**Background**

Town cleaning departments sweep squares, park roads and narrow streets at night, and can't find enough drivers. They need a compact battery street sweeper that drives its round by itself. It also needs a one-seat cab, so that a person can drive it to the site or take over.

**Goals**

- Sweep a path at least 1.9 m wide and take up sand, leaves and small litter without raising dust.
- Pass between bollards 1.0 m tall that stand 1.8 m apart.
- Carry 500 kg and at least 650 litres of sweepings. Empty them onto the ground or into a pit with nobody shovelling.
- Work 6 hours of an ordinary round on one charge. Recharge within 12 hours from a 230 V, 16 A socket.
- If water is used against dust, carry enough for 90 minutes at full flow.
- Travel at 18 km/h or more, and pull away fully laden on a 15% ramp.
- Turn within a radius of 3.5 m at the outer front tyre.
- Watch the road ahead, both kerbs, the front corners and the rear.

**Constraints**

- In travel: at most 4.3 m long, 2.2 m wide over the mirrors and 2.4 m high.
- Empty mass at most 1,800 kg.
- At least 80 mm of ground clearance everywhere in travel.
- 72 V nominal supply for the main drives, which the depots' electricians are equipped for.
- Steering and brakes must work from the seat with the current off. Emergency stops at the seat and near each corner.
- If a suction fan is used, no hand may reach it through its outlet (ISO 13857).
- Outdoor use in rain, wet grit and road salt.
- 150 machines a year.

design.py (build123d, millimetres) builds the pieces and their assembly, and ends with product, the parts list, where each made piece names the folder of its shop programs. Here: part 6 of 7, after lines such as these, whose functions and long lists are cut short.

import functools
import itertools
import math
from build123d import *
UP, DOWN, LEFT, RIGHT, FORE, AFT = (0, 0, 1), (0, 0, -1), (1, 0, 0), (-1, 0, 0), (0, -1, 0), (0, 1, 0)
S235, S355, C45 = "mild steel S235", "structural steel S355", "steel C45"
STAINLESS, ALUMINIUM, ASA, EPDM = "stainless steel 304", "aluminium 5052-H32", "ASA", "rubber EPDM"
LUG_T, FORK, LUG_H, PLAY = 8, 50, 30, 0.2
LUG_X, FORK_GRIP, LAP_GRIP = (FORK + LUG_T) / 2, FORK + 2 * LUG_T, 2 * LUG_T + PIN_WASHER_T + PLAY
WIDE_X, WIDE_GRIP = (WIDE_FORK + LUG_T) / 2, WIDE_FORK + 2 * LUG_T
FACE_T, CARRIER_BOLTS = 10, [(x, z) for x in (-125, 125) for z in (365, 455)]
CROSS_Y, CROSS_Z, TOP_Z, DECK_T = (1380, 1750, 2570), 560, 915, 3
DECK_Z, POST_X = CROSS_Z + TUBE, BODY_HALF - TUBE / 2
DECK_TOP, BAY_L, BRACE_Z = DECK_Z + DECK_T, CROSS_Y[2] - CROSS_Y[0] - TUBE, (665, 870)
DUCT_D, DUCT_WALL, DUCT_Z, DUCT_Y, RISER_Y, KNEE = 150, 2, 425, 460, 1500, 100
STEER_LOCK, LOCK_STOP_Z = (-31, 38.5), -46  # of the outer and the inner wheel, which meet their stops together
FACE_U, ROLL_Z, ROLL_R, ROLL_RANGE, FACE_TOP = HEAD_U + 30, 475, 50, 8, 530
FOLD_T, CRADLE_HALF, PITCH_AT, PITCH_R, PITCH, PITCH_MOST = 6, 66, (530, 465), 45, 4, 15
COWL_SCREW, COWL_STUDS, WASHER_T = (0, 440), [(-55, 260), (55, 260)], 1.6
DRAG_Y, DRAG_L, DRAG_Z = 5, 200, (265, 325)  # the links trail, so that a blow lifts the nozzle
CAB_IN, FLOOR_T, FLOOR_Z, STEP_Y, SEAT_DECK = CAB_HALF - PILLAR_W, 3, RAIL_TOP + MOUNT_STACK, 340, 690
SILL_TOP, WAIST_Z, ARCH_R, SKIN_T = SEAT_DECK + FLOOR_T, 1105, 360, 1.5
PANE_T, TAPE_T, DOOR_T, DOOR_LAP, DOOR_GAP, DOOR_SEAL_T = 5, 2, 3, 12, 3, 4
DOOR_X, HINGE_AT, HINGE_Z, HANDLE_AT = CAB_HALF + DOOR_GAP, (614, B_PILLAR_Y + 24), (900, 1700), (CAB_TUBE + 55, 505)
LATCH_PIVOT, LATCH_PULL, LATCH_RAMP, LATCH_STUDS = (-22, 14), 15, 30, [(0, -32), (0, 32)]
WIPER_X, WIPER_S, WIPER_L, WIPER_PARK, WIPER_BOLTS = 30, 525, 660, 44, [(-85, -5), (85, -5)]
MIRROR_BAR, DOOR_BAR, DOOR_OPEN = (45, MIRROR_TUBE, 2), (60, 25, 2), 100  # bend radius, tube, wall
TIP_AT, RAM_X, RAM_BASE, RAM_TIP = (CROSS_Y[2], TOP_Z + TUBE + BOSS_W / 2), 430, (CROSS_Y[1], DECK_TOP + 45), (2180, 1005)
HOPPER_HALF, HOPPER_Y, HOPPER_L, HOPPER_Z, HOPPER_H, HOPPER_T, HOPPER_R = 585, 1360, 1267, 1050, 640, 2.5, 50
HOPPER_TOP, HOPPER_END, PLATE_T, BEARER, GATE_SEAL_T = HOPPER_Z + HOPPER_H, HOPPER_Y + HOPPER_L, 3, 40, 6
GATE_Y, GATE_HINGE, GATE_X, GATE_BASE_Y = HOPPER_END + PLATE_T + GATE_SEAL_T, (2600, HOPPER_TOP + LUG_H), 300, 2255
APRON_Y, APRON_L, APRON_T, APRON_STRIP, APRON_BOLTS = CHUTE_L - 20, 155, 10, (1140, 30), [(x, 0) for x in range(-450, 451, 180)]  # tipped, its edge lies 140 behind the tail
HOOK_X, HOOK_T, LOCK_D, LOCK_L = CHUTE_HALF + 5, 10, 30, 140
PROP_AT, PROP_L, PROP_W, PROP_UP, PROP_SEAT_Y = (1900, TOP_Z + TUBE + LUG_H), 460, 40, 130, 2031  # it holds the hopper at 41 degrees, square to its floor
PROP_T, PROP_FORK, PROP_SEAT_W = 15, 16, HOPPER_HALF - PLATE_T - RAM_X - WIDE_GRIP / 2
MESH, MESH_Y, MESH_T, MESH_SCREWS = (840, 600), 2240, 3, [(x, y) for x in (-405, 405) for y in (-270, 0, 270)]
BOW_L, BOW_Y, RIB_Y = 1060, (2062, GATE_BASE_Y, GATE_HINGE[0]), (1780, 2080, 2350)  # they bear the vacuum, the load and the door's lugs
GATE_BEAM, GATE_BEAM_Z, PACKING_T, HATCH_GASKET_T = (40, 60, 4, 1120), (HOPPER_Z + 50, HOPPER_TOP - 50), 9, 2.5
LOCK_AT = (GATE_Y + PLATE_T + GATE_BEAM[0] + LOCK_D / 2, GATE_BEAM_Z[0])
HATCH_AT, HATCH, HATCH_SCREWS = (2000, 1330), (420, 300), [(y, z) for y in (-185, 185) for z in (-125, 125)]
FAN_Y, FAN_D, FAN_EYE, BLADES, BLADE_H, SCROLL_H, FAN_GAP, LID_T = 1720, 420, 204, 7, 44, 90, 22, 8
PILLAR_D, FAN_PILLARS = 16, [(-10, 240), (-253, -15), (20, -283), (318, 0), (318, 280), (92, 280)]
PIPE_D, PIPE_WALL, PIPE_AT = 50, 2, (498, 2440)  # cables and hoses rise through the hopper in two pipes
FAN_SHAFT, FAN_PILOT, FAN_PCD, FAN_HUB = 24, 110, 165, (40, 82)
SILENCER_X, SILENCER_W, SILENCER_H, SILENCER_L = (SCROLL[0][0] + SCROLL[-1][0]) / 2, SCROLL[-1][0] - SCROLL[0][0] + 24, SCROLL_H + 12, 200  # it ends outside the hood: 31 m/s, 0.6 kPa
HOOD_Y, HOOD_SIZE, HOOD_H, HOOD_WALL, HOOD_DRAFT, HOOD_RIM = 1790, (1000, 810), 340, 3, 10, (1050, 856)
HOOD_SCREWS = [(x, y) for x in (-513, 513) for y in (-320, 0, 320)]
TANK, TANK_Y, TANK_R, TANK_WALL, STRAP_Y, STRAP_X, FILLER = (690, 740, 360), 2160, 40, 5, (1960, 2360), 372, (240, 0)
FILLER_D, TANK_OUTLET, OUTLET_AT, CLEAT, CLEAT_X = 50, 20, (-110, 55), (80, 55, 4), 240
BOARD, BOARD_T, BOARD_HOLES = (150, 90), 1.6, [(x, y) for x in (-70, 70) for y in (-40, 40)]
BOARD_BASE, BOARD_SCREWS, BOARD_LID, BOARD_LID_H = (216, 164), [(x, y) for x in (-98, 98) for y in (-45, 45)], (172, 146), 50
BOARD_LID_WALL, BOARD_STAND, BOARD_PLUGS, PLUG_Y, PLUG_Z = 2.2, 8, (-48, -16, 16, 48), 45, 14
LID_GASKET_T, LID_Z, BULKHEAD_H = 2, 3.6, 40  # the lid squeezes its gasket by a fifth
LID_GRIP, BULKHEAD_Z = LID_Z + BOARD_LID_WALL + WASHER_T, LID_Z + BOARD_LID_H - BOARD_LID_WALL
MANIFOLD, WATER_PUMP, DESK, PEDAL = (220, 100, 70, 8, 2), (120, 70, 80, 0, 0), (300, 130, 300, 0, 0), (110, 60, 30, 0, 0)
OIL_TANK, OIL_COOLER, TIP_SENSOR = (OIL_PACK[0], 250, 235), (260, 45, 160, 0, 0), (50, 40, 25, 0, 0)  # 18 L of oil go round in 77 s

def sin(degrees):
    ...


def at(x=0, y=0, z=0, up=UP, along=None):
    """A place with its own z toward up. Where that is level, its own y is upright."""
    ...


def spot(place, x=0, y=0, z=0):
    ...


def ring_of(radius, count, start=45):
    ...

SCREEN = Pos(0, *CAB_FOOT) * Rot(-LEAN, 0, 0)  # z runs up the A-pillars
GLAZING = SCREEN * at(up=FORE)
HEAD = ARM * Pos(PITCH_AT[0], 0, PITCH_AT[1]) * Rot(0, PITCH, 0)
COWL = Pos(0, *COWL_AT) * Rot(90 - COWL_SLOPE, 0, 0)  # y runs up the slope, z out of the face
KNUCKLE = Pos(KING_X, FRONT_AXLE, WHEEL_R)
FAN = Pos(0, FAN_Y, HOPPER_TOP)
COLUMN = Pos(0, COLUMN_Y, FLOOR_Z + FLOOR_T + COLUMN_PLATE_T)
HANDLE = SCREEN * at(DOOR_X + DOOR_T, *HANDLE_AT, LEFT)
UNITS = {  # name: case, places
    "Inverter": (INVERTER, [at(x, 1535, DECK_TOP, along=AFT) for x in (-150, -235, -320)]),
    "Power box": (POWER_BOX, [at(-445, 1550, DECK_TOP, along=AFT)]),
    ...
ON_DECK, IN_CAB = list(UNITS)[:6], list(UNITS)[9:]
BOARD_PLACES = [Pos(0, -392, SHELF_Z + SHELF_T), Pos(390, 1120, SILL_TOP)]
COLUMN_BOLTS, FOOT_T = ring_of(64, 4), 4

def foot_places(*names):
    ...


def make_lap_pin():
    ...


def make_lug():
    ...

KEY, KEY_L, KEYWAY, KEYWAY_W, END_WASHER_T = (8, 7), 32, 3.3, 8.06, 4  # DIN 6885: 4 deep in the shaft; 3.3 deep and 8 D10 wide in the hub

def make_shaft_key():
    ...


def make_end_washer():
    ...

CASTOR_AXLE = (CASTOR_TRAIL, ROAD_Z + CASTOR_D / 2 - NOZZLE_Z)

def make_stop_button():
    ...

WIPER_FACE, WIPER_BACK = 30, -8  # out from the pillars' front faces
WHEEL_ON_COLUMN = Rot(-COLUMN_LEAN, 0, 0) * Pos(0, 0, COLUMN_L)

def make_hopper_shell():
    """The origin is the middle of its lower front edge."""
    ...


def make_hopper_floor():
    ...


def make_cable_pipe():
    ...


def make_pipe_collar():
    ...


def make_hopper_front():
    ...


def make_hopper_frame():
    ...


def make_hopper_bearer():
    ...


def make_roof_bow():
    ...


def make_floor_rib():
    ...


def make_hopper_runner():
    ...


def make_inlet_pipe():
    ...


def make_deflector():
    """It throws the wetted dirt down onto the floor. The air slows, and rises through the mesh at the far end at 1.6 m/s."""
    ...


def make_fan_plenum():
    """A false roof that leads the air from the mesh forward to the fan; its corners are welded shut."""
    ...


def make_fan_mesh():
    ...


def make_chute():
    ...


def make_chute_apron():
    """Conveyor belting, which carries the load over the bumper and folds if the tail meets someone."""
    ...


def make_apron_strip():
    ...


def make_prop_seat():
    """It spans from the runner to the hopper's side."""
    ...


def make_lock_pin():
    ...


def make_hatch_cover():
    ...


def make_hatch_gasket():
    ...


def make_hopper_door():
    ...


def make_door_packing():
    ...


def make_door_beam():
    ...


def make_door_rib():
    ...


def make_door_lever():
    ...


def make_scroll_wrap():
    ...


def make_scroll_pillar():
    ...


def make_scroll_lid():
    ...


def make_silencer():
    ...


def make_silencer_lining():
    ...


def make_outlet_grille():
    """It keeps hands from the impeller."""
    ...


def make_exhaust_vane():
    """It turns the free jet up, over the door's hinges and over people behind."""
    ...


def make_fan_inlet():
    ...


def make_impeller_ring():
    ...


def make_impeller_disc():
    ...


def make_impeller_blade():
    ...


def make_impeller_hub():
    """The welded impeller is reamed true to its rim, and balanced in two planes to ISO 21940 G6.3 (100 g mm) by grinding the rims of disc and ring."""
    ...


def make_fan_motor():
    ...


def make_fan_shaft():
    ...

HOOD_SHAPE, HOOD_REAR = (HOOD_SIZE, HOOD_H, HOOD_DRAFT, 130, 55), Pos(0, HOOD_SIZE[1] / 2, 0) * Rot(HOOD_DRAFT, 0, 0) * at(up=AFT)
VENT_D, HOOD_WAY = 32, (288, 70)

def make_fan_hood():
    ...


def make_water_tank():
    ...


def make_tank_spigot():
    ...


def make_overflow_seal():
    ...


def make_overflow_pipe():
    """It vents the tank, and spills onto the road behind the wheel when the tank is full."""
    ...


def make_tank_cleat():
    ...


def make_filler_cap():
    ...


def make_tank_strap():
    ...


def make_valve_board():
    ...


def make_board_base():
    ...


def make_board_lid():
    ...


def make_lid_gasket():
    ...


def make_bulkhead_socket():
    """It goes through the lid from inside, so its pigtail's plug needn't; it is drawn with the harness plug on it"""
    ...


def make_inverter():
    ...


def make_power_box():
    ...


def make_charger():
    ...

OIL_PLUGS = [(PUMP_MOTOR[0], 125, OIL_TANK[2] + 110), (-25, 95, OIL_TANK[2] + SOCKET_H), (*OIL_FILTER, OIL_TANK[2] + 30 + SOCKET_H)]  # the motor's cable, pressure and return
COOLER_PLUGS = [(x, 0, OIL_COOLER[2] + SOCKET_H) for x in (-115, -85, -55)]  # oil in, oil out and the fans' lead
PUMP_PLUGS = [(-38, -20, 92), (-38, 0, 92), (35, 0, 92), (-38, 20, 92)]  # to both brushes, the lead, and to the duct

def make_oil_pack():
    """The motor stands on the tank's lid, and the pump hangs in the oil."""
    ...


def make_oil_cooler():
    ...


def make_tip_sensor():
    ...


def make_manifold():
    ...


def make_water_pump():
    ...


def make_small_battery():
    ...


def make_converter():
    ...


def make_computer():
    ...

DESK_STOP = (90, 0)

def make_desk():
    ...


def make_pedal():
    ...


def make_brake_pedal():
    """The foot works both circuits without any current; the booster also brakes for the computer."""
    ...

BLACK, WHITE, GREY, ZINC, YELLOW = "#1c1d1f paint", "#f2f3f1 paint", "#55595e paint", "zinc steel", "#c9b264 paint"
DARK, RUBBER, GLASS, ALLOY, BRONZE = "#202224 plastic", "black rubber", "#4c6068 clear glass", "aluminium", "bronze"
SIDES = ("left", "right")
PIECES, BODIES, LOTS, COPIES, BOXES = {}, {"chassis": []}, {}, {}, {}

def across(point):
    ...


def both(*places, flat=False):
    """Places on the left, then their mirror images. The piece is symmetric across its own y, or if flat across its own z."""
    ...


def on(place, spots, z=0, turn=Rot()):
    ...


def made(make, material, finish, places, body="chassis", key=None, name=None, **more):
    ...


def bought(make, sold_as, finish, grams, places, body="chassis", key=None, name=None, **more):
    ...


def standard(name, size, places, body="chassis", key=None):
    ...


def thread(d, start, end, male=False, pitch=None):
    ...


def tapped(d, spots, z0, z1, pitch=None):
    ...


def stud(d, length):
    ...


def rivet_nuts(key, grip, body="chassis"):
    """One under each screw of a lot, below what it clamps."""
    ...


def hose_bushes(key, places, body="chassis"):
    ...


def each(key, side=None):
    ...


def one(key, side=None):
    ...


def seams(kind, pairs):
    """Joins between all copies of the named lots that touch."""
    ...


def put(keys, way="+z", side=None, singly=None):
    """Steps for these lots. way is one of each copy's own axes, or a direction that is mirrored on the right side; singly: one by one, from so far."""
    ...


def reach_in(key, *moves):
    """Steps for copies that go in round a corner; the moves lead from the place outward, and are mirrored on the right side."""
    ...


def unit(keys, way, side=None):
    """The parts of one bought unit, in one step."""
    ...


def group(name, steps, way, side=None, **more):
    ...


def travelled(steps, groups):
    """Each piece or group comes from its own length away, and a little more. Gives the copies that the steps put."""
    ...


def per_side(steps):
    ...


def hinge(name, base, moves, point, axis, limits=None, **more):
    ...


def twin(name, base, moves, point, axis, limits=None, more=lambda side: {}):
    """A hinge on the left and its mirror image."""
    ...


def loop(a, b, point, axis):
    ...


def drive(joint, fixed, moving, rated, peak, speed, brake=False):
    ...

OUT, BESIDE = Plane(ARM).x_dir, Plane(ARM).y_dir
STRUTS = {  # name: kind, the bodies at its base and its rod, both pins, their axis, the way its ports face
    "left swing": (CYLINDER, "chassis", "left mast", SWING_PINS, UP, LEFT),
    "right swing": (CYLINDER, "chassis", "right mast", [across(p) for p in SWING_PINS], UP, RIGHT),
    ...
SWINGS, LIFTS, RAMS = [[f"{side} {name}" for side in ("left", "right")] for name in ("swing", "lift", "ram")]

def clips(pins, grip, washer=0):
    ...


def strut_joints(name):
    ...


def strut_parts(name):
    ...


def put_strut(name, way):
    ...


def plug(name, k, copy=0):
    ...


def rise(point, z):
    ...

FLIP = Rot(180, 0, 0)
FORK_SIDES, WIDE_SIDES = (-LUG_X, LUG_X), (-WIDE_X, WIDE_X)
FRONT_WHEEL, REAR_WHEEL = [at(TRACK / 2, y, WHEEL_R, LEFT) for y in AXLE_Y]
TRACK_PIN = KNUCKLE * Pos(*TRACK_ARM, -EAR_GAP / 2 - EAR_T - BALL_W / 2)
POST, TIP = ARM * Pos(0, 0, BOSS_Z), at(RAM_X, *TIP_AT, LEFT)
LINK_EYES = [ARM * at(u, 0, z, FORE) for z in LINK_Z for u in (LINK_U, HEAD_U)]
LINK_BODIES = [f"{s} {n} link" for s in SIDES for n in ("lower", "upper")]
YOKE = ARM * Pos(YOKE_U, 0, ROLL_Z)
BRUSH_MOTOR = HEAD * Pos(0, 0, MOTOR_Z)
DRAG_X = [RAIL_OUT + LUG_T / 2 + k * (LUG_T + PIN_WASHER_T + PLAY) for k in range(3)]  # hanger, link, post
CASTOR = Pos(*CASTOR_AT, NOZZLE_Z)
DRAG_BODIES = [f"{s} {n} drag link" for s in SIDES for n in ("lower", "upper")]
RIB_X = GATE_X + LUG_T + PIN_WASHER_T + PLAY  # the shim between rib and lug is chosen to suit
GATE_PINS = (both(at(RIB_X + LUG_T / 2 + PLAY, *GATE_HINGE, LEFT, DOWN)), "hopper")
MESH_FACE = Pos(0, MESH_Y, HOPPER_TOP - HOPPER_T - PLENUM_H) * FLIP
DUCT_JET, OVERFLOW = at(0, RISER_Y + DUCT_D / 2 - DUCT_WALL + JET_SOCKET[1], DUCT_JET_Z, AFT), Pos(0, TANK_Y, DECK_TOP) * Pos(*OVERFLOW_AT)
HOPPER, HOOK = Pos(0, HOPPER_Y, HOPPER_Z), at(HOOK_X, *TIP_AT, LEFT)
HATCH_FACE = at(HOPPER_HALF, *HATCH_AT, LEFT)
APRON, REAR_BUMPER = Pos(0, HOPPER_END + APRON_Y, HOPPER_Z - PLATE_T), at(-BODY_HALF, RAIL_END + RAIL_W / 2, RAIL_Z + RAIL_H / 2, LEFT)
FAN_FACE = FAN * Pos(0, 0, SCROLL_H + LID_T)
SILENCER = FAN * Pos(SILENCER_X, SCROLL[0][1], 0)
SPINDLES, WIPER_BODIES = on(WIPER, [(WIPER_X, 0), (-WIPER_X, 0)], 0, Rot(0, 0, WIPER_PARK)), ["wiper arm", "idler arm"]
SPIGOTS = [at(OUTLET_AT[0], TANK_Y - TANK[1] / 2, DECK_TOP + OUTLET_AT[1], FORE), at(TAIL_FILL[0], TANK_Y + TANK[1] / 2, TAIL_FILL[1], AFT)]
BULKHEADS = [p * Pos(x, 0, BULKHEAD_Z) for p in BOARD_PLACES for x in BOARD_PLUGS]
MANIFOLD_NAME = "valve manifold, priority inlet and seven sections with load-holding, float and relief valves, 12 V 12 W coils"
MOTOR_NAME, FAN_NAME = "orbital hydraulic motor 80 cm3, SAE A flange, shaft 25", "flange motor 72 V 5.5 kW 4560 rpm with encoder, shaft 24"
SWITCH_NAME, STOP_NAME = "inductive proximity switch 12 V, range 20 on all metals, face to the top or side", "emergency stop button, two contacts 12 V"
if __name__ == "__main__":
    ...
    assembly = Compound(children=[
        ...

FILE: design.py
        *bought(make_desk, "operator's desk with joystick and display 12 V 10 W", DARK, 4500, UNITS["Desk"][1], threads=tapped(20, [DESK_STOP], DESK[2], DESK[2] - 25)),  # Desk
        *bought(make_stop_button, STOP_NAME, "#c8201c plastic", 60, on(UNITS["Desk"][1][0], [DESK_STOP], DESK[2]), key="Cab stop", threads=stud(20, 20)),  # Stop button
        *bought(make_pedal, "electronic pedal 5 V", DARK, 700, UNITS["Pedal"][1]),  # Pedal
        *bought(make_brake_pedal, "brake pedal with tandem master cylinder 19, reservoir and electric booster 12 V on CAN", DARK, 4800, UNITS["Brake pedal"][1]),  # Brake pedal
        *bought(make_small_battery, "sealed lead battery 12 V 36 Ah in its holder, with fuse and relay box on CAN", DARK, 11500, UNITS["Small battery"][1]),  # Small battery
        *bought(make_converter, "DC/DC converter 72 V to 13.8 V 600 W", ALLOY, 1800, UNITS["Converter"][1]),  # Converter
        *bought(make_computer, "driving computer 12 V 60 W with inertial unit, network switch and radio", ALLOY, 3500, UNITS["Computer"][1]),  # Computer
        *standard("Unit screw", "ISO4762 M6x16", [p * Pos(0, 0, FOOT_T) for p in foot_places(*IN_CAB)], key="Cab unit screw"),  # Unit screw
        *rivet_nuts("Cab unit screw", FOOT_T),  # Rivet nut
        *standard("Unit screw", "ISO4762 M6x16", on(COLUMN, COLUMN_BOLTS, FOOT_T), key="Column screw"),  # Unit screw

        *bought(make_inverter, "motor inverter 72 V, 200 A, 450 A peak, with CAN", ALLOY, 3800, UNITS["Inverter"][1]),  # Inverter
        *bought(make_power_box, "power box 72 V: disconnect, main fuse 300 A, branch fuses 150, 100, 63, 50 and 15 A, precharge, contactor and two-channel safety relay", GREY, 6000, UNITS["Power box"][1]),  # Power box
        *bought(make_charger, "isolated battery charger 230 V to 72 V 3.3 kW, fused", ALLOY, 4500, UNITS["Charger"][1]),  # Charger
        *bought(make_oil_pack, "hydraulic power pack 72 V 3.5 kW, 14 L/min, 15 MPa, on a filled 20 L tank with return filter, breather and sight glass", GREY, 45000, UNITS["Oil pack"][1]),  # Oil pack
        *bought(make_oil_cooler, "oil cooler 25 W/K with bypass and two fans 12 V 5 W", ALLOY, 3200, UNITS["Oil cooler"][1]),  # Oil cooler
        *bought(make_manifold, MANIFOLD_NAME, BLACK, 11000, UNITS["Rear valves"][1], key="Rear valves"),  # Manifold
        *bought(make_water_pump, "diaphragm water pump 12 V 12 W, 1.5 L/min, with pressure switch", DARK, 1400, UNITS["Water pump"][1]),  # Water pump
        *standard("Unit screw", "ISO4762 M6x16", [p * Pos(0, 0, FOOT_T) for p in foot_places("Oil pack", *ON_DECK)], key="Deck unit screw"),  # Unit screw
        *rivet_nuts("Deck unit screw", FOOT_T),  # Rivet nut
        *bought(make_manifold, MANIFOLD_NAME, BLACK, 11000, UNITS["Front valves"][1], key="Front valves"),  # Manifold
        *standard("Valve screw", "ISO4762 M6x12", [p * Pos(0, 0, FOOT_T) for p in foot_places("Front valves")]),  # Valve screw
        *made(make_board_base, ALUMINIUM, ALLOY, [p * Pos(0, 0, 1) for p in BOARD_PLACES]),  # Board base
        *standard("Standoff", "STANDOFF M3x8", [p for b in BOARD_PLACES for p in on(b, BOARD_HOLES)]),  # Standoff
        *made(make_valve_board, "FR4", "green", [p * Pos(0, 0, BOARD_STAND) for p in BOARD_PLACES]),  # Valve board
        *standard("Board screw", "ISO7045 M3x6", [p for b in BOARD_PLACES for p in on(b, BOARD_HOLES, BOARD_STAND + BOARD_T)]),  # Board screw
        *made(make_lid_gasket, EPDM, RUBBER, [p * Pos(0, 0, 2 + LID_GASKET_T / 2) for p in BOARD_PLACES]),  # Lid gasket
        *made(make_board_lid, ASA, DARK, [p * Pos(0, 0, LID_Z) for p in BOARD_PLACES]),  # Board lid
        *bought(make_bulkhead_socket, "keyed bulkhead socket M16, IP67, with Micro-Fit pigtail", DARK, 30, BULKHEADS, threads=[thread(16, 14, 0, True, 1.5)]),  # Bulkhead socket
        *standard("Bulkhead nut", "ISO4035 M16x1.5", [p * Pos(0, 0, BOARD_LID_WALL) for p in BULKHEADS]),  # Bulkhead nut
        *standard("Cover washer", "ISO7089 M6", [p for b in BOARD_PLACES for p in on(b, BOARD_SCREWS, LID_Z + BOARD_LID_WALL)], key="Lid washer"),  # Cover washer
        *standard("Lid screw", "ISO7380 M6x16", on(BOARD_PLACES[0], BOARD_SCREWS, LID_GRIP)),  # Lid screw
        *standard("Cab lid screw", "ISO7380 M6x20", on(BOARD_PLACES[1], BOARD_SCREWS, LID_GRIP)),  # Cab lid screw
        *rivet_nuts("Cab lid screw", LID_GRIP),  # Rivet nut
        *made(make_water_tank, "HDPE", "#e6e6dc plastic", [Pos(0, TANK_Y, DECK_TOP)]),  # Water tank
        *bought(make_tank_spigot, "tank grommet 20 with hose barb", RUBBER, 15, SPIGOTS, material=EPDM),  # Tank spigot
        *bought(make_overflow_seal, "tank seal for pipe 32 in a 40 hole", RUBBER, 10, [OVERFLOW], material=EPDM),  # Overflow seal
        *made(make_overflow_pipe, "PVC", "#8d9092 plastic", [OVERFLOW]),  # Overflow pipe
        *bought(make_filler_cap, "vented push-in filler cap 50", "#2458a8 plastic", 30, [Pos(FILLER[0], TANK_Y + FILLER[1], DECK_TOP + TANK[2])], material="TPE"),  # Filler cap
        *made(make_tank_cleat, S235, BLACK, [at(x, TANK_Y + s * (TANK[1] + CLEAT[2] + 0.4) / 2, DECK_TOP, FORE) for x in (-CLEAT_X, CLEAT_X) for s in (-1, 1)]),  # Tank cleat
        *made(make_tank_strap, STAINLESS, "stainless steel", [Pos(0, y, DECK_TOP) for y in STRAP_Y]),  # Tank strap
        *standard("Strap screw", "ISO4762 M6x16", [Pos(x, y, DECK_TOP + 2) for x in (-STRAP_X, STRAP_X) for y in STRAP_Y]),  # Strap screw
        *rivet_nuts("Strap screw", 2),  # Rivet nut

        *made(make_hopper_shell, STAINLESS, WHITE, [HOPPER], "hopper"),  # Hopper shell
        *made(make_hopper_floor, STAINLESS, WHITE, [HOPPER * Pos(0, 0, PLATE_T / 2)], "hopper"),  # Hopper floor
        *made(make_hopper_front, STAINLESS, WHITE, [HOPPER * at(0, HOPPER_T / 2 + 4, 0, FORE)], "hopper"),  # Hopper front
        *made(make_hopper_frame, STAINLESS, WHITE, [at(0, HOPPER_END + PLATE_T / 2, HOPPER_Z, FORE)], "hopper"),  # Hopper frame
        *made(make_hopper_bearer, STAINLESS, WHITE, [at(30 - HOPPER_HALF, CROSS_Y[0], HOPPER_Z - BEARER / 2, LEFT)], "hopper"),  # Hopper bearer
        *made(make_floor_rib, STAINLESS, WHITE, [at(WIDE_GRIP / 2 - RAM_X, y, HOPPER_Z - BEARER / 2, LEFT) for y in RIB_Y], "hopper"),  # Floor rib
        *made(make_roof_bow, STAINLESS, WHITE, [at(-BOW_L / 2, y, HOPPER_TOP - HOPPER_T - BEARER / 2, LEFT) for y in BOW_Y], "hopper"),  # Roof bow
        *made(make_hopper_runner, STAINLESS, WHITE, both(*[at(RAM_X + x, 0, 0, LEFT) for x in WIDE_SIDES], flat=True), "hopper"),  # Hopper runner
        *made(make_inlet_pipe, STAINLESS, WHITE, [Pos(0, RISER_Y, HOPPER_Z + PLATE_T)], "hopper"),  # Inlet pipe
        *made(make_cable_pipe, STAINLESS, WHITE, both(Pos(*PIPE_AT, HOPPER_Z)), "hopper"),  # Cable pipe
        *made(make_pipe_collar, STAINLESS, WHITE, both(Pos(*PIPE_AT, HOPPER_TOP + PLATE_T / 2), Pos(*PIPE_AT, HOPPER_Z - PLATE_T / 2) * FLIP), "hopper"),  # Pipe collar
        *made(make_deflector, STAINLESS, WHITE, [Pos(0, HOPPER_Y + 4 + HOPPER_T + PLATE_T * sin(38), HOPPER_TOP - 125)], "hopper"),  # Deflector
        *made(make_fan_plenum, STAINLESS, WHITE, [Pos(0, 0, MESH_FACE.position.Z)], "hopper"),  # Fan plenum
        *bought(make_fan_mesh, "framed stainless wire mesh 840 x 600, 3 mm openings", "stainless steel", 2600, [MESH_FACE], "hopper", material=STAINLESS),  # Fan mesh
        *standard("Hatch screw", "ISO7380 M6x16", on(MESH_FACE, MESH_SCREWS, MESH_T), "hopper", key="Mesh screw"),  # Hatch screw
        *rivet_nuts("Mesh screw", MESH_T, "hopper"),  # Rivet nut
        *made(make_chute, STAINLESS, WHITE, [Pos(0, HOPPER_END, HOPPER_Z - PLATE_T)], "hopper"),  # Chute
        *made(make_chute_apron, "rubber NR", RUBBER, [APRON * Pos(0, 0, -APRON_T / 2)], "hopper"),  # Chute apron
        *made(make_apron_strip, STAINLESS, "stainless steel", [APRON * Pos(0, 0, -APRON_T - PLATE_T / 2)], "hopper"),  # Apron strip
        *standard("Apron screw", "ISO7380 M6x25", on(APRON, APRON_BOLTS, PLATE_T), "hopper"),  # Apron screw
        *standard("Lip nut", "ISO7040 M6", on(APRON, APRON_BOLTS, -APRON_T - PLATE_T, FLIP), "hopper", key="Apron nut"),  # Lip nut
        *made(make_prop_seat, STAINLESS, WHITE, [Pos(RAM_X + (WIDE_GRIP + PROP_SEAT_W) / 2, PROP_SEAT_Y, HOPPER_Z)], "hopper"),  # Prop seat
        *made(make_lug, S235, WHITE, both(at(GATE_X, *GATE_HINGE, LEFT), flat=True) + [at(x, GATE_BASE_Y, GATE_HINGE[1], LEFT) for x in FORK_SIDES], "hopper", name="Hopper lug"),  # Hopper lug
        *made(make_hatch_gasket, EPDM, RUBBER, both(HATCH_FACE * Pos(0, 0, TAPE_T - HATCH_GASKET_T / 2)), "hopper"),  # Hatch gasket
        *made(make_hatch_cover, STAINLESS, GREY, both(HATCH_FACE * Pos(0, 0, TAPE_T + HOPPER_T / 2)), "hopper"),  # Hatch cover
        *standard("Hatch screw", "ISO7380 M6x16", both(*on(HATCH_FACE, HATCH_SCREWS, TAPE_T + HOPPER_T)), "hopper"),  # Hatch screw
        *rivet_nuts("Hatch screw", TAPE_T + HOPPER_T, "hopper"),  # Rivet nut
        *made(make_hopper_door, STAINLESS, WHITE, [Pos(0, GATE_Y, HOPPER_Z)], "hopper door"),  # Hopper door
        *made(make_door_packing, "foam", RUBBER, [at(0, GATE_Y - PACKING_T / 2, HOPPER_Z, FORE)], "hopper door"),  # Door packing
        *made(make_door_beam, STAINLESS, WHITE, [at(-GATE_BEAM[3] / 2, GATE_Y + PLATE_T + GATE_BEAM[0] / 2, z, LEFT) for z in GATE_BEAM_Z], "hopper door"),  # Door beam
        *made(make_door_rib, STAINLESS, WHITE, both(at(RIB_X, 0, 0, LEFT), flat=True), "hopper door"),  # Door rib
        *made(make_door_lever, STAINLESS, WHITE, both(at(LUG_X, 0, 0, LEFT), flat=True), "hopper door"),  # Door lever
        *made(make_lock_pin, STAINLESS, WHITE, both(at(HOOK_X + HOOK_T + 6, *LOCK_AT, RIGHT)), "hopper door"),  # Lock pin
        *standard("Pin washer", "ISO7089 M16", both(at(GATE_X + LUG_T / 2, *GATE_HINGE, LEFT)), "hopper", key="Door shim"),  # Pin washer
        *made(make_lap_pin, C45, ZINC, *GATE_PINS, key="Door pin"),  # Lap pin
        *standard("Clip", "DIN6799 12", *clips(GATE_PINS, LAP_GRIP), key="Door clip"),  # Clip
        *made(make_scroll_wrap, STAINLESS, WHITE, [FAN], "hopper"),  # Scroll wrap
        *made(make_fan_inlet, STAINLESS, WHITE, [FAN], "hopper"),  # Fan inlet
        *made(make_scroll_pillar, STAINLESS, WHITE, on(FAN, FAN_PILLARS), "hopper"),  # Scroll pillar
        *made(make_silencer, STAINLESS, WHITE, [SILENCER], "hopper"),  # Silencer
        *made(make_silencer_lining, "foam", RUBBER, [SILENCER * Pos(0, SILENCER_L / 2, SCROLL_H + 5)], "hopper"),  # Silencer lining
        *made(make_outlet_grille, STAINLESS, WHITE, [SILENCER * at(0, SILENCER_L + PLATE_T / 2, 0, FORE)], "hopper"),  # Outlet grille
        *made(make_exhaust_vane, STAINLESS, WHITE, [SILENCER * Pos(0, SILENCER_L + 20, 0)], "hopper"),  # Exhaust vane
        *made(make_scroll_lid, S235, BLACK, [FAN_FACE * Pos(0, 0, -LID_T / 2)], "hopper"),  # Scroll lid
        *standard("Scroll bolt", "ISO4017 M8x20", on(FAN_FACE, FAN_PILLARS), "hopper"),  # Scroll bolt
        *bought(make_fan_motor, FAN_NAME, ALLOY, 20000, [FAN_FACE], "hopper"),  # Fan motor
        *standard("Fan screw", "ISO4762 M8x20", on(FAN_FACE, ring_of(FAN_PCD / 2, 4), 10), "hopper"),  # Fan screw
        *bought(make_fan_shaft, FAN_NAME, "steel", 550, [FAN_FACE], "impeller", threads=[thread(8, FAN_HUB[0] + 1 - SCROLL_H - LID_T, FAN_HUB[0] + 23 - SCROLL_H - LID_T)]),  # Fan shaft
        *bought(make_shaft_key, "parallel key DIN 6885 8 x 7 x 32", "steel", 14, [FAN * Pos(FAN_SHAFT / 2, 0, FAN_HUB[0] + 1)], "impeller", key="Fan key", material=C45),  # Shaft key
        *made(make_impeller_hub, STAINLESS, "stainless steel", [FAN], "impeller"),  # Impeller hub
        *made(make_impeller_disc, STAINLESS, "stainless steel", [FAN * Pos(0, 0, FAN_GAP + 2 + BLADE_H + 2)], "impeller"),  # Impeller disc
        *made(make_impeller_blade, STAINLESS, "stainless steel", [FAN * Pos(0, 0, FAN_GAP + 2) * Rot(0, 0, k * 360 / BLADES) for k in range(BLADES)], "impeller"),  # Impeller blade
        *made(make_impeller_ring, STAINLESS, "stainless steel", [FAN * Pos(0, 0, FAN_GAP + 1)], "impeller"),  # Impeller ring
        *made(make_end_washer, STAINLESS, "stainless steel", [FAN * Pos(0, 0, FAN_HUB[0] - END_WASHER_T / 2)], "impeller", key="Fan washer"),  # End washer
        *standard("Shaft bolt", "ISO4017 M8x20", [FAN * Pos(0, 0, FAN_HUB[0] - END_WASHER_T) * FLIP], "impeller", key="Fan shaft bolt"),  # Shaft bolt
        *made(make_fan_hood, ASA, "#f2f3f1 plastic", [Pos(0, HOOD_Y, HOPPER_TOP)], "hopper"),  # Fan hood
        *hose_bushes("Hood bush", [Pos(0, HOOD_Y, HOPPER_TOP) * HOOD_REAR * Pos(*HOOD_WAY)], "hopper"),  # Hose bush
        *standard("Cover washer", "ISO7089 M6", on(Pos(0, HOOD_Y, HOPPER_TOP), HOOD_SCREWS, HOOD_WALL), "hopper", key="Hood washer"),  # Cover washer
        *standard("Hood screw", "ISO7380 M6x16", on(Pos(0, HOOD_Y, HOPPER_TOP), HOOD_SCREWS, HOOD_WALL + WASHER_T), "hopper"),  # Hood screw
        *rivet_nuts("Hood screw", HOOD_WALL + WASHER_T, "hopper"),  # Rivet nut
        *bought(make_tip_sensor, "inclinometer 12 V 0.5 W on CAN", DARK, 120, UNITS["Tip sensor"][1], "hopper"),  # Tip sensor
        *standard("Unit screw", "ISO4762 M6x16", [p * Pos(0, 0, FOOT_T) for p in foot_places("Tip sensor")], "hopper", key="Sensor screw"),  # Unit screw
        *rivet_nuts("Sensor screw", FOOT_T, "hopper"),  # Rivet nut
    ])

    # Screws without a lock nut are set with medium thread-locker.
    joins = seams("weld", {  # MIG on steel, TIG on stainless steel and aluminium, 309L wire where stainless meets mild steel
        "Rail": "Rail tie, Front plate, Saddle, Spring hanger, Shackle sleeve, Damper tower, Nozzle hanger, Mount post, Mount pad, Battery tray, Deck post, Outrigger, Rear bumper",
        "Spring rail": "Outrigger, Spring hanger, Shackle sleeve", "Axle boss": "Lock stop", "Mount bearer": "Cab floor, Front sill, Cab tie, Seat bearer",
        "Mount post": "Mount pad", "Battery tray": "Tray gusset", "Duct": "Saddle, Duct knee", "Duct riser": "Duct knee, Duct flange, Jet socket",
        "Cross tube": "Deck post, Deck, Front post, Rear post", "Front post": "Rest tube, Brace", "Rear post": "Hinge tube, Brace",
        "Side rail": "Rest tube, Hinge tube, Prop lug", "Deck": "Ram lug, Tank cleat, Earth stud", "Hinge tube": "Hinge boss, Hook plate",
        "Axle beam": "Axle lug, Axle boss, Damper lug", "Knuckle web": "Knuckle ear, Steering arm, Steering horn, Steering lug, Stub axle", "Steering horn": "Steering lug",
        "Back plate": "Carrier ear, Boom plate, Hose hoop", "Boom plate": "Swing anchor, Valve shelf",
        "Mast boss": "Mast cheek, Swing lever", "Arm link": "Link sleeve", "Head cheek": "Head plate", "Head plate": "Stalk pad", "Yoke cheek": "Yoke plate, Jet guard",
        "Nozzle top": "Nozzle wall, Nozzle spigot, Nozzle post, Lug, Flap hanger, Right flap hanger",
        "Front pillar": "Front sill, Header, Screen bar, Side sill, Roof rail, Mirror bracket, Cab skirt", "Rear pillar": "Cab tie, Side sill, Roof rail, Cab back",
        "Door pillar": "Side sill, Roof rail", "Cab floor": "Front sill, Side sill, Cab tie, Seat bearer", "Side sill": "Cab skirt, Seat bearer", "Screen bar": "Wiper plate",
        "Column plate": "Cab floor, Front sill", "Mirror bracket": "Mirror socket", "Door skin": "Door frame, Hinge leaf", "Pod visor": "Sensor pod",
        "Hopper shell": "Hopper floor, Hopper front, Hopper frame, Roof bow, Fan plenum, Fan inlet, Hopper lug, Scroll wrap, Silencer, Exhaust vane, Pipe collar",
        "Scroll wrap": "Scroll pillar", "Outlet grille": "Silencer, Hopper shell", "Cable pipe": "Pipe collar",
        "Hopper floor": "Hopper front, Hopper bearer, Hopper runner, Floor rib, Inlet pipe, Pipe collar, Chute, Prop seat", "Hopper frame": "Chute", "Hopper runner": "Floor rib, Prop seat", "Hopper front": "Deflector",
        "Hopper door": "Door beam, Door rib, Door lever", "Door beam": "Door rib, Door lever, Lock pin", "Rear cover": "Tail cap",
        "Impeller disc": "Impeller hub, Impeller blade", "Impeller ring": "Impeller blade",
    }) + seams("press", {
        "Hinge boss": "Hinge bush", "Shackle sleeve": "Shackle bush", "Axle boss": "Axle bush", "Mast boss": "Mast bush", "Link sleeve": "Link bush", "Nozzle link": "Lap bush",
        "Wheel hub": "Inner cup, Outer cup, Hub seal, Hub cap", "Mirror arm": "Tube plug", "Roof shoulder": "Shoulder plug", "Rear bumper": "Bumper plug",
        "Saddle": "Saddle bush", "Front plate": "Nose bush", "Back plate": "Carrier bush", "Fan hood": "Hood bush", "Cab floor": "Floor bush", "Wiper seal": "Windscreen, Wiper motor",
        "Water tank": "Tank spigot, Overflow seal, Filler cap", "Overflow seal": "Overflow pipe", "Side cover": "Access cap",  # the caps pull out by hand
        "Board base": "Standoff",  # self-clinching: the sheet flows into their groove
    }) + seams("crimp", {  # rivet nuts, collapsed in their holes
        "Cover screw nut": "Front post, Rear post, Side rail, Battery tray", "Deck": "Deck unit screw nut, Strap screw nut", "Rest tube": "Hopper rest nut, Hopper switch nut, Prop switch nut",
        "Cab floor": "Cab unit screw nut, Cab lid screw nut", "Header": "Console screw nut", "Front pillar": "Radar screw nut, Striker screw nut",
        "Hopper shell": "Hood screw nut, Hatch screw nut, Sensor screw nut", "Fan plenum": "Mesh screw nut", "Door pillar": "Hinge screw nut",
    }) + seams("glue", {  # polyurethane adhesive
        "Duct flange": "Duct seal", "Cowl": "Cowl stud, Cowl chin", "Cowl chin": "Reflector", "Screen bead": "Front pillar, Front sill, Header, Windscreen",
        "Quarter bead": "Door pillar, Rear pillar, Side sill, Roof rail, Quarter pane", "Rear bead": "Rear pillar, Cab tie, Rear pane",
        "Door skin": "Door seal, Door bead", "Door bead": "Door pane", "Roof": "Roof bead, Roof shoulder", "Roof bead": "Roof rail, Header, Cab tie",
        "Hopper door": "Door packing", "Silencer": "Silencer lining",
        "Suction hose": "Hose cuff",
    }) + seams("snap", {"Cab back": "Grommet", "Deck": "Deck grommet"}) + seams("clamp", {"Mirror arm": "Mirror", "Hose cuff": "Hose clamp, Duct, Nozzle spigot"})

    NORMAL, SHAFT, SLOPE = Plane(GLAZING).z_dir, Plane(HEAD).z_dir, Plane(COWL).z_dir
    DRAG_ROOT = lambda k: Vector(DRAG_X[1], DRAG_Y, DRAG_Z[k])
    DRAG_END = lambda k: Vector(DRAG_X[1], DRAG_Y + DRAG_L, DRAG_Z[k])
    joints = [
        hinge("steer", "chassis", "left knuckle", KNUCKLE.position, UP, list(STEER_LOCK)),
        hinge("right steer", "chassis", "right knuckle", across(KNUCKLE.position), UP),
        hinge("track rod", "left knuckle", "track rod", TRACK_PIN.position, UP),
        *twin("front wheel", "*knuckle", "front wheel", FRONT_WHEEL.position, LEFT),
        *twin("rear wheel", "chassis", "rear wheel", spot(REAR_WHEEL, z=-90), LEFT),
        *twin("swing", "chassis", "mast", POST.position, UP, [-34, 11]),
        *twin("lift", "*mast", "lower link", LINK_EYES[0].position, -BESIDE, [-24.6, 10]),  # the road stops new bristles here; the cylinder reaches -34, to follow their wear
        *twin("upper link", "*mast", "upper link", LINK_EYES[2].position, -BESIDE),
        *twin("head", "*lower link", "head", LINK_EYES[1].position, BESIDE),
        *twin("roll", "*head", "yoke", spot(YOKE, -LUG_T / 2), OUT, [-ROLL_RANGE, ROLL_RANGE], lambda s: {"holds_by": [one("Roll clamp", s), one("Head plate", s)]}),
        *twin("pitch", "*yoke", "cradle", HEAD.position, BESIDE, [-PITCH, PITCH_MOST - PITCH], lambda s: {"holds_by": [one("Pitch clamp", s), one("Yoke cheek", s)]}),
        *twin("brush", "*cradle", "brush", spot(BRUSH_MOTOR, z=20), -SHAFT),
        hinge("nozzle lift", "chassis", "left lower drag link", DRAG_ROOT(0), LEFT, [-10, 17.5]),  # the road stops the castors at -10; the cylinder reaches -17, into hollows
        hinge("right drag link", "chassis", "right lower drag link", across(DRAG_ROOT(0)), LEFT),
        *twin("upper drag link", "chassis", "upper drag link", DRAG_ROOT(1), LEFT),
        hinge("nozzle", "left lower drag link", "nozzle", DRAG_END(0), RIGHT),
        *twin("castor", "nozzle", "castor", spot(CASTOR, z=-15), UP),
        *twin("castor wheel", "*castor", "castor wheel", spot(CASTOR, 0, *CASTOR_AXLE), LEFT),
        hinge("tip", "chassis", "hopper", (0, *TIP_AT), RIGHT, [0, 51]),
        hinge("hopper door", "hopper", "hopper door", (0, *GATE_HINGE), LEFT, [0, 83], after={"tip": 30}),  # tipping takes its pins out of the hooks
        hinge("prop", "chassis", "prop", (POST_X, *PROP_AT), RIGHT, [0, PROP_UP], holds_by="hand", after={"tip": 51}),
        hinge("fan", "hopper", "impeller", spot(FAN_FACE, z=30), UP),
        *twin("handle", "*door", "handle", spot(HANDLE, LATCH_PIVOT[0], 0, LATCH_PIVOT[1]), -Plane(HANDLE).y_dir, [0, LATCH_PULL], lambda s: {"holds_by": [one("Door handle", s), one("Handle case", s)]}),
        *twin("door", "chassis", "door", (*HINGE_AT, sum(HINGE_Z) / 2), UP, [0, DOOR_OPEN], lambda s: {"holds_by": "hand", "after": {f"{SIDES[s]} handle": LATCH_PULL}}),
        hinge("steering wheel", "chassis", "steering wheel", spot(COLUMN * WHEEL_ON_COLUMN, z=-30), Plane(COLUMN * WHEEL_ON_COLUMN).z_dir, holds_by="hand"),
        hinge("wiper", "chassis", "wiper arm", SPINDLES[0].position, -NORMAL, [0, 2 * WIPER_PARK]),
        hinge("idler arm", "chassis", "idler arm", SPINDLES[1].position, -NORMAL),
        hinge("wiper blade", "wiper arm", "wiper blade", spot(SPINDLES[0], 0, WIPER_L, WIPER_FACE + 3), NORMAL),
        *[joint for name in STRUTS for joint in strut_joints(name)],
    ]
    loops = [
        loop("track rod", "right knuckle", across(TRACK_PIN.position), UP),
        loop("left upper link", "left head", LINK_EYES[3].position, BESIDE),
        loop("right upper link", "right head", across(LINK_EYES[3].position), across(BESIDE)),
        loop("left upper drag link", "nozzle", DRAG_END(1), LEFT),
        *[loop(f"right {n} drag link", "nozzle", across(DRAG_END(k)), LEFT) for k, n in enumerate(("lower", "upper"))],
        loop("idler arm", "wiper blade", spot(SPINDLES[1], 0, WIPER_L, WIPER_FACE + 3), NORMAL),
        *[loop(f"{name} rod", s[2], s[3][1], s[4]) for name, s in STRUTS.items()],
    ]
    stops = [{"joint": f"{SIDES[s]} {joint}", "at": angle, "between": [one(a, s), one(b, s)]} for s in (0, 1) for joint, angles, a, b in (
        ("roll", (-ROLL_RANGE, ROLL_RANGE), "Roll clamp", "Head plate"), ("pitch", (-PITCH, PITCH_MOST - PITCH), "Pitch clamp", "Yoke cheek"),
        ("door", (DOOR_OPEN,), "Hinge leaf", "Hinge post")) for angle in angles]
    stops += [{"joint": "prop", "at": angle, "between": [one("Hopper prop"), one("Side rail")]} for angle in (0, PROP_UP)]
    stops += [{"joint": "steer", "at": angle, "between": [one("Knuckle web"), one("Lock stop")]} for angle in STEER_LOCK]
    # The pump gives 14 L/min at up to 15 MPa. Each section has its own relief valves, and a cylinder is rated by what these give at its shortest lever:
    # steering 12 MPa, swing 4, lift 3 up and 1 down, nozzle 1.5, rams 10 up and 2 down, door 8. Load-holding valves are its brake.
    # The two brush motors run in series on 12 L/min, with 5.5 MPa across each.
    drives = [
        drive("steer", *strut_parts("steering"), 510, 510, 20, True),
        *[drive(f"{word} rear wheel", "Transaxle-1", one("Brake drum", s), 190, 700, 1140, True) for s, word in enumerate(SIDES)],  # one motor and a differential
        *[drive(name, *strut_parts(name), 220, 220, 15, True) for name in SWINGS],
        *[drive(name, *strut_parts(name), 230, 230, 10, True) for name in LIFTS],
        *[drive(f"{word} brush", one("Brush motor", s), one("Brush shaft", s), 60, 80, 900) for s, word in enumerate(SIDES)],
        drive("nozzle lift", *strut_parts("hoist"), 170, 170, 15, True),
        drive("tip", *strut_parts("left ram"), 6100, 6100, 3, True),  # of both rams together
        drive("hopper door", *strut_parts("gate"), 300, 400, 15, True),
        drive("fan", "Fan motor-1", "Fan shaft-1", 11.5, 20, 27360),  # 0.65 m3/s at 5 kPa: 39 m/s in the duct, 24 at the road
        drive("wiper", "Wiper motor-1", "Wiper spindle-1", 12, 25, 130),
    ]

    def sprung(half):
        return (put("Leaf spring", DOWN, half) + put("U bolt", UP, half) + put("Spring clamp", DOWN, half) + put("Clamp nut", "+z", half)
                + put("Damper, Damper foot bolt, Damper foot nut", "+z", half))

    def arm_link(k, way):
        sleeves, bushes = each("Link sleeve")[2 * k:2 * k + 2], each("Link bush")[4 * k:4 * k + 4]
        steps = [{"put": [n], "from": tuple(Plane(COPIES[n].location).z_dir)} for n in sleeves + bushes]
        return group(LINK_BODIES[k], [{"put": [each("Arm link")[k]]}, *steps], way)

    def drag_link(k):
        bushes = [{"put": [n], "from": tuple(Plane(COPIES[n].location).z_dir)} for n in each("Lap bush")[2 * k:2 * k + 2]]
        return group(DRAG_BODIES[k], [{"put": [each("Nozzle link")[k]]}, *bushes], (LEFT, RIGHT)[k // 2])

    def latch(side):
        moves = [Plane(HANDLE).z_dir * out - Plane(HANDLE).x_dir * ahead for out, ahead in ((100, 0), (70, 30))]
        return [{"put": [one("Handle case", side), one("Door handle", side)], "path": [tuple(across(move) if side else move) for move in moves]}]

    def board_box(k):
        return (group(f"valve board {k + 1}", put("Board base", UP, k) + put("Standoff", DOWN, k) + put("Valve board, Board screw", UP, k), UP)
                + put("Lid gasket", UP, k) + group(f"board lid {k + 1}", put("Board lid", UP, k) + put("Bulkhead socket", DOWN, k) + put("Bulkhead nut", UP, k, singly=50), UP)
                + put("Lid washer", UP, k) + put(("Lid screw", "Cab lid screw")[k], UP))

    order = [
        *put("Rail", UP), *put("Front plate", FORE), *put("Rail tie, Saddle", UP), *put("Rear bumper", AFT), *put("Damper tower, Outrigger, Spring rail", LEFT),
        *put("Spring hanger", DOWN), *put("Shackle sleeve, Nozzle hanger, Battery tray", LEFT),
        *put("Tray gusset, Mount post, Mount pad, Duct, Duct knee, Duct riser, Deck post, Cross tube, Deck, Ram lug, Tank cleat, Front post, Rear post", UP), *put("Brace", LEFT),
        *put("Hinge tube, Rest tube, Side rail, Prop lug, Hinge boss, Duct flange, Earth stud", UP), *put("Hook plate", LEFT), *put("Jet socket"),  # the chassis is now painted
        *put("Duct jet, Hinge bush, Hinge nipple, Shackle bush, Front bump stop, Rear bump stop, Saddle bush, Nose bush, Cover screw nut, Deck unit screw nut, Strap screw nut"),
        *put("Hopper rest nut, Hopper switch nut, Prop switch nut, Bumper plug"), *put("Deck grommet, Duct seal, Hopper rest, Hopper switch, Prop switch, Cab mount", UP),
        *unit("Suction hose, Hose cuff", FORE), *put("Hose clamp", "-z"),
        *group("front axle", [
            *put("Axle beam", UP), *put("Axle boss", LEFT), *put("Lock stop", DOWN), *put("Axle lug", FORE), *put("Damper lug", UP), *put("Axle bush, Axle nipple"),
            *per_side(lambda s: group("knuckle", put("Knuckle web", UP, s) + put("Stub axle", LEFT, s) + put("Knuckle ear", UP, s) + put("Steering arm", DOWN, s)
                                      + (put("Steering horn, Steering lug", FORE) if s == 0 else []), LEFT, s)),
            *put("Wheel kingpin, Kingpin screw"), *put("Wheel kingpin washer", "-z"), *put("Wheel kingpin clip", "-x"), *put("Front brake, Brake screw"),
            *per_side(lambda s: group("hub", put("Wheel hub", UP, s) + unit("Inner cup, Inner cone", RIGHT, s) + put("Hub seal", RIGHT, s), LEFT, s) + unit("Outer cup, Outer cone", LEFT, s)),
            *put("Hub washer, Castle nut, Split pin, Hub cap, Front drum"),
            *put_strut("steering", FORE), *put("Steering pin"), *put("Steering clip", "-x"), *sprung(0),
            *group("track rod", put("Track rod", UP) + put("Rod end nut") + put("Rod end", "+x"), DOWN), *put("Track bolt"), *put("Track nut", singly=20)], DOWN),
        *group("rear axle", unit("Transaxle, Traction motor, Brake drum", UP) + sprung(1), DOWN), *put("Shackle", DOWN), *put("Spring bolt"), *reach_in("Spring nut", (-32, 0, 0), (0, 110, 0)),
        *put("Damper bolt", singly=98), *put("Damper nut"),
        *[{"put": [f"Rim-{k + 1}", f"Tyre-{k + 1}"], "from": (LEFT, RIGHT)[k % 2]} for k in range(4)], *put("Wheel bolt"),
        *put("Battery pack", LEFT), *put("Pack bolt"),
        *group("tank", put("Water tank, Filler cap", UP) + put("Tank spigot") + put("Overflow seal, Overflow pipe", DOWN), UP),
        *reach_in("Oil pack", (0, 0, 5), (0, 65, 0), (0, 0, 450)), *put(", ".join(ON_DECK) + ", Deck unit screw, Tank strap, Strap screw", UP),
        *[step for k in range(4) for step in drag_link(k)],
        *group("nozzle", [
            *put("Nozzle top", UP), *put("Nozzle wall", DOWN), *put("Nozzle spigot, Nozzle post, Lug, Flap hanger, Right flap hanger", UP), *put("Nozzle bumper", FORE), *put("Bumper bolt"),
            *put("Nozzle lip, Lip strip, Lip screw"), *put("Lip nut", singly=12), *put("Nozzle skid", LEFT), *put("Skid screw"), *put("Skid nut", singly=60),
            *put("Nozzle skirt, Skirt strip, Skirt screw, Skirt nut"), *per_side(lambda s: unit("Castor head, Castor fork, Castor wheel", DOWN, s)), *put("Castor nut")], (0, -1, -1)),
        *put("Drag pin"), *put("Drag clip", "-x"), *put("Flap strip, Centre flap", FORE), *put("Flap bolt, Flap nut"),
        *[step for name in RAMS for step in put_strut(name, UP)],
        *put("Hopper prop", UP), *put("Prop pin"), *put("Prop clip", "-x"),
        *group("hopper", [
            *put("Hopper shell", UP), *put("Roof bow, Fan plenum", DOWN), *put("Mesh screw nut"),
            *group("hopper front", put("Hopper front", UP) + put("Deflector", AFT), FORE),
            *group("hopper floor", put("Hopper floor, Inlet pipe", UP) + put("Hopper bearer, Hopper runner, Floor rib, Prop seat", DOWN), DOWN), *put("Hopper frame", AFT), *put("Chute", DOWN),
            *put("Cable pipe", UP), *put("Pipe collar"), *put("Hopper lug, Fan inlet, Scroll wrap, Scroll pillar, Silencer, Outlet grille, Exhaust vane", UP),
            *put("Silencer lining", FORE), *reach_in("Fan mesh", (0, 0, -20), (0, 750, 0)), *put("Mesh screw"),
            *group("fan", [
                *put("Scroll lid", UP), *unit("Fan motor, Fan shaft", UP), *put("Fan screw"), *put("Fan key", "+x"),
                *group("impeller", put("Impeller disc, Impeller hub", UP) + put("Impeller blade, Impeller ring", DOWN), DOWN), *put("Fan washer, Fan shaft bolt", DOWN)], UP),
            *put("Scroll bolt, Hood screw nut, Hatch screw nut, Fan hood, Hood bush, Hood washer, Hood screw, Hatch gasket, Hatch cover, Hatch screw, Sensor screw nut, Tip sensor, Sensor screw"),
            *group("hopper door", put("Hopper door", UP) + put("Door beam, Door rib, Door lever, Lock pin", AFT) + put("Door packing", FORE), AFT),
            *put("Door shim", UP), *put("Door pin"), *put("Door clip", "-x"),
            *put_strut("gate", UP), *put("Gate pin"), *put("Gate clip", "-x")], UP),
        *put("Hinge shim", AFT), *put("Tip pin"), *put("Tip washer", "-z"), *put("Tip clip", "-x"), *put("Door hook", LEFT), *put("Hook washer, Hook bolt"),  # the hooks are set to the shut door in their slots
        *put("Ram pin"), *[{"put": [n], "path": [tuple(Plane(COPIES[n].location).z_dir * -15), (0, 0, -12), (0, 1000, 0)]} for n in each("Ram washer")], *put("Ram clip", "-x"),
        *group("cab", [
            *put("Cab floor, Column plate", UP), *put("Seat bearer", DOWN), *put("Front sill", FORE), *put("Side sill, Front pillar", LEFT), *put("Rear pillar, Cab tie", AFT), *put("Mount bearer", DOWN),
            *put("Door pillar, Roof rail", LEFT), *put("Header, Screen bar, Wiper plate", FORE), *put("Cab skirt, Mirror bracket, Mirror socket", LEFT), *put("Cab back", AFT),
            *put("Striker screw nut, Hinge screw nut"),  # cab and doors are welded and painted apart; the trimmed doors are screwed on
            *per_side(lambda s: group("door", put("Door skin", UP, s) + put("Door frame", RIGHT, s) + [
                {"put": [a, b], "from": (LEFT, RIGHT)[s]} for a, b in zip(each("Hinge post", s), each("Hinge leaf", s))] + put("Door seal", RIGHT, s)
                + put("Door bead, Door pane", LEFT, s) + latch(s) + put("Handle nut", "+z", s), LEFT, s)),
            *put("Hinge screw"), *reach_in("Striker", Plane(SCREEN).z_dir * 94, (-150, 150, 0)), *reach_in("Striker screw", -NORMAL * 60, (-150, 150, 0)),
            *put("Cab unit screw nut, Cab lid screw nut", singly=100), *put("Console screw nut", singly=100), *put("Radar screw nut, Skirt stop"), *reach_in("Skirt stop nut", (-110, 0, 0), (0, -400, 0)),
            *put("Grommet", AFT), *put("Floor bush"), *put(", ".join(IN_CAB), UP), *put("Seat, Seat bolt"), *unit("Steering column, Steering wheel", UP), *put("Cab unit screw, Column screw", singly=100), *board_box(1), *put("Cab stop"),
            {"put": each("Wiper motor") + each("Wiper spindle"), "path": [tuple(-NORMAL * 70), (0, 60, 200)]}, *put("Wiper screw"), *put("Roof console", DOWN), *put("Console screw")], UP),
        *put("Mount bolt", singly=100), *put("Rear bead, Rear pane", UP), *put("Roof bead"),
        *group("roof", [
            *put("Roof", UP), *per_side(lambda s: unit("Signal lamp, Signal lens", NORMAL, s) + unit("Work lamp, Work lens", NORMAL, s)), *put("Beacon, Lamp nut, Visor pad"),
            *put("Roof shoulder", UP), *put("Shoulder plug, Blower, Blower washer, Blower nut"),
            *group("pod", put("Pod visor", UP) + put("Sensor pod", DOWN) + unit("Antenna base, Antenna dome", UP) + put("Antenna nut") + put("Camera, Flood lamp", AFT) + put("Camera screw"), UP),
            *put("Visor screw, Visor nut")], UP),
        *put("Screen bead, Windscreen"), *put("Quarter bead, Quarter pane", LEFT),
        *put("Wiper seal"), *unit("Wiper arm, Wiper blade", NORMAL), *put("Wiper nut"), *per_side(lambda s: unit("Corner radar, Radar plug", LEFT, s)), *put("Radar screw"),
        *per_side(lambda s: group("mirror", put("Mirror arm", UP, s) + put("Tube plug", DOWN, s) + unit("Mirror, Mirror glass", DOWN, s), UP, s)), *put("Socket screw"),
        *group("carrier", [
            *put("Back plate", UP), *put("Carrier ear, Boom plate, Swing anchor", FORE), *put("Hose hoop, Valve shelf", UP),
            *reach_in("Stay reel", (0, 75, 0), (0, 0, -120)), *put("Carrier bush", singly=60), *put("Reel bolt, Reel nut, Front valves, Valve screw"), *board_box(0)], FORE),
        *put("Carrier bolt"), *[{"put": [n], "path": [(0, 16, 0), (0, 0, 315 - z), (0, -900, 0)]} for n, (_, z) in zip(each("Carrier nut"), CARRIER_BOLTS)],
        {"put": list(strut_parts("hoist")), "path": [(0, 0, 440), (900, 0, 0)]}, *reach_in("Hoist pin", (78, 0, 0), (0, 0, 650), (600, 0, 0)), *put("Hoist clip", "-x"),
        *put_strut("left swing", LEFT), *put_strut("right swing", RIGHT),
        *per_side(lambda s: group("mast", put("Mast boss", UP, s) + put("Mast cheek", OUT, s) + put("Swing lever", -OUT, s) + put("Mast bush, Mast nipple", "+z", s), FORE, s)),
        *put("Mast kingpin, Mast screw"), *put("Mast washer", "-z"), *put("Mast clip", "-x"), *put("Swing pin"), *put("Swing clip", "-x"),
        *[step for k in range(4) for step in arm_link(k, across(OUT) if k > 1 else OUT)],
        *per_side(lambda s: group("head", [
            *put("Head plate", UP, s), *put("Head cheek", -OUT, s), *put("Stalk pad", UP, s),
            *group("yoke", put("Yoke plate", UP, s) + put("Yoke cheek", OUT, s) + put("Jet guard", BESIDE, s) + put("Water jet, Jet nut", "+z", s), OUT, s), *put("Roll pivot, Roll nut, Roll washer, Roll clamp, Roll clamp nut", "+z", s),
            *put(("Left stalk", "Right stalk")[s], UP), *put("Stalk screw, Kerb lidar, Lidar nut", "+z", s),
            *group("brush drive", [
                *put("Motor cradle", UP, s), *unit("Brush motor, Brush shaft", SHAFT, s), *put("Motor screw", "+z", s, singly=40), *put("Motor nut", "+z", s), *put("Brush key", "+x", s),
                *put("Brush hub, Brush washer", "-z", s), *put("Brush shaft bolt", "+z", s)], OUT, s),
            *put("Pitch pivot, Pitch washer, Pitch clamp, Stay spring, Stay bolt", "+z", s),
            *[{"put": [nut], "path": [tuple(Plane(COPIES[nut].location).z_dir * 9), tuple((across(OUT) if s else OUT) * 250)]} for nut in each("Pitch nut", s)],
            *[{"put": [nut], "path": [tuple(Plane(COPIES[nut].location).z_dir * 12), (0, 0, 50), tuple((across(-OUT) if s else -OUT) * 20), (0, 0, 250)]} for nut in each("Pitch clamp nut", s)],
            *put("Brush plate, Disc brush", "-z", s), *put("Brush bolt", "+z", s)], OUT, s)),
        *put("Link pin", singly=80), *put("Link clip", "-x"), *put_strut("left lift", UP), *put_strut("right lift", UP), *put("Lift pin"), *put("Lift clip", "-x"),
        *put("Water valve, Water strainer"), *reach_in("Fitting screw", (0, 30, 0), (400, 0, 0)),
        *put("Cowl washer"), *group("cowl", put("Cowl", UP) + put("Cowl stud") + put("Cowl chin", "-z") + put("Reflector"), SLOPE), *put("Cowl screw washer, Cowl screw"), *put("Cowl nut", singly=100),
        {"group": "tail", "steps": [*put("Rear cover, Tail cap", UP), *per_side(lambda s: unit("Tail lamp, Tail lens", AFT, s)), *put("Sonar, Fill coupling, Charge inlet, Tail lamp nut, Panel nut")]},
        {"put": ["@tail"], "path": [(0, 50, 0), (0, 0, 125), (0, 200, 0)]}, *put("Chute apron, Apron strip", DOWN), *put("Apron screw, Apron nut"),
        *per_side(lambda s: group("cover", put("Side cover", UP, s) + put("Side stop, Side stop nut", "+z", s), LEFT, s)), *put("Cover screw, Access cap"),
    ]

    travelled(order, {})

    # Rails: 73.6 V, 300 A from the two packs (50 mm2 each pole), through the power box (disconnect, main fuse, precharge, contactor), where each branch has its fuse;
    #   13.8 V, 43 A from the converter, kept up by the small battery and shared out by its fuse and relay box; 5 V on each valve board.
    # Traction motor (120 A; 450 A in its phases for seconds) with its encoder and spring brake: inverter 1, fuse 150 A, 35 mm2.
    #   Fan motor (90 A) and encoder: inverter 2, fuse 100 A, 25 mm2. Oil pump (55 A): inverter 3, fuse 63 A, 16 mm2.
    #   Each has a screened cable with its phases and signal pairs. Charger (45 A): fuse 50 A, 10 mm2. Converter (9 A): fuse 15 A, 2.5 mm2.
    # Front valve board, 1 A an output: swing, lift, nozzle and brush valves, two water valves; it passes supply and bus on to
    #   the kerb lidars, corner radars and the sensors in the swing and lift cylinders. Rear valve board: tipping and door
    #   valves, the water pump and the oil cooler's fans; it reads the hopper and prop switches, and passes supply and bus on to the sonars,
    #   the tip sensor and the sensors in the steering and door cylinders. It lowers the hopper only while the prop lies at its switch,
    #   and below 30 degrees only while the door is within 1 degree of shut; it reports "locked" when the hopper is down and the door shut.
    # Computer: cameras, antenna, roof console and, by CAN, the desk, pedals, steering valve, brake booster, relay box, boards, inverters and packs.
    # Relay box, a fused and switched core for each: wiper with its park switch, ventilator, beacon (which sounds while the hopper moves), work lamps,
    #   side, brake and left and right turn lamps; fused feeds to the computer, both boards, the steering valve and the brake booster.
    # The five stop buttons lie in two two-channel loops (desk and cab skirts; side covers) of the safety relay in the power box,
    #   which drops the contactor: the motor's brake shuts, the pump stops and the load-holding valves hold the hopper.
    #   Steering wheel and brake pedal work through oil alone, with the current off too; the wheel overrides the steering valve.
    # Mains: 230 V 16 A from the inlet at the tail to the charger, whose earth is bonded to the stud on the deck.
    # Ties and P-clips hold the runs to the frame every 300 mm; neither they nor the hoses' ferrules and spiral wraps are drawn
    POWER, WATER, ROPE = "#e8741c rubber", "#2a2c2e plastic", "stainless steel"
    BOX, FUSES, DRIVER, OIL, FRONT = [functools.partial(plug, name) for name in ("Power box", "Small battery", "Computer", "Rear valves", "Front valves")]
    PACK_OIL, COOLER, PUMP = [[spot(UNITS[name][1][0], *p) for p in plugs] for name, plugs in (("Oil pack", OIL_PLUGS), ("Oil cooler", COOLER_PLUGS), ("Water pump", PUMP_PLUGS))]
    TILT = lambda x, z: rise(spot(UNITS["Tip sensor"][1][0], x, 0, TIP_SENSOR[2]), HOPPER_TOP + z)
    DESK_END = lambda end, y, z: [spot(UNITS["Desk"][1][0], end * (DESK[0] / 2 + out), y, z) for out in (0, 45)]
    STUD = lambda place, z, length=30: [spot(place, z=-z - length), spot(place, z=-z)]
    DOWN_STEP = lambda x, end, floor=FLOOR_Z: [(x, STEP_Y - 20, SILL_TOP + 20), (x, STEP_Y - 20, floor + 20), (x, end, floor + 20)]
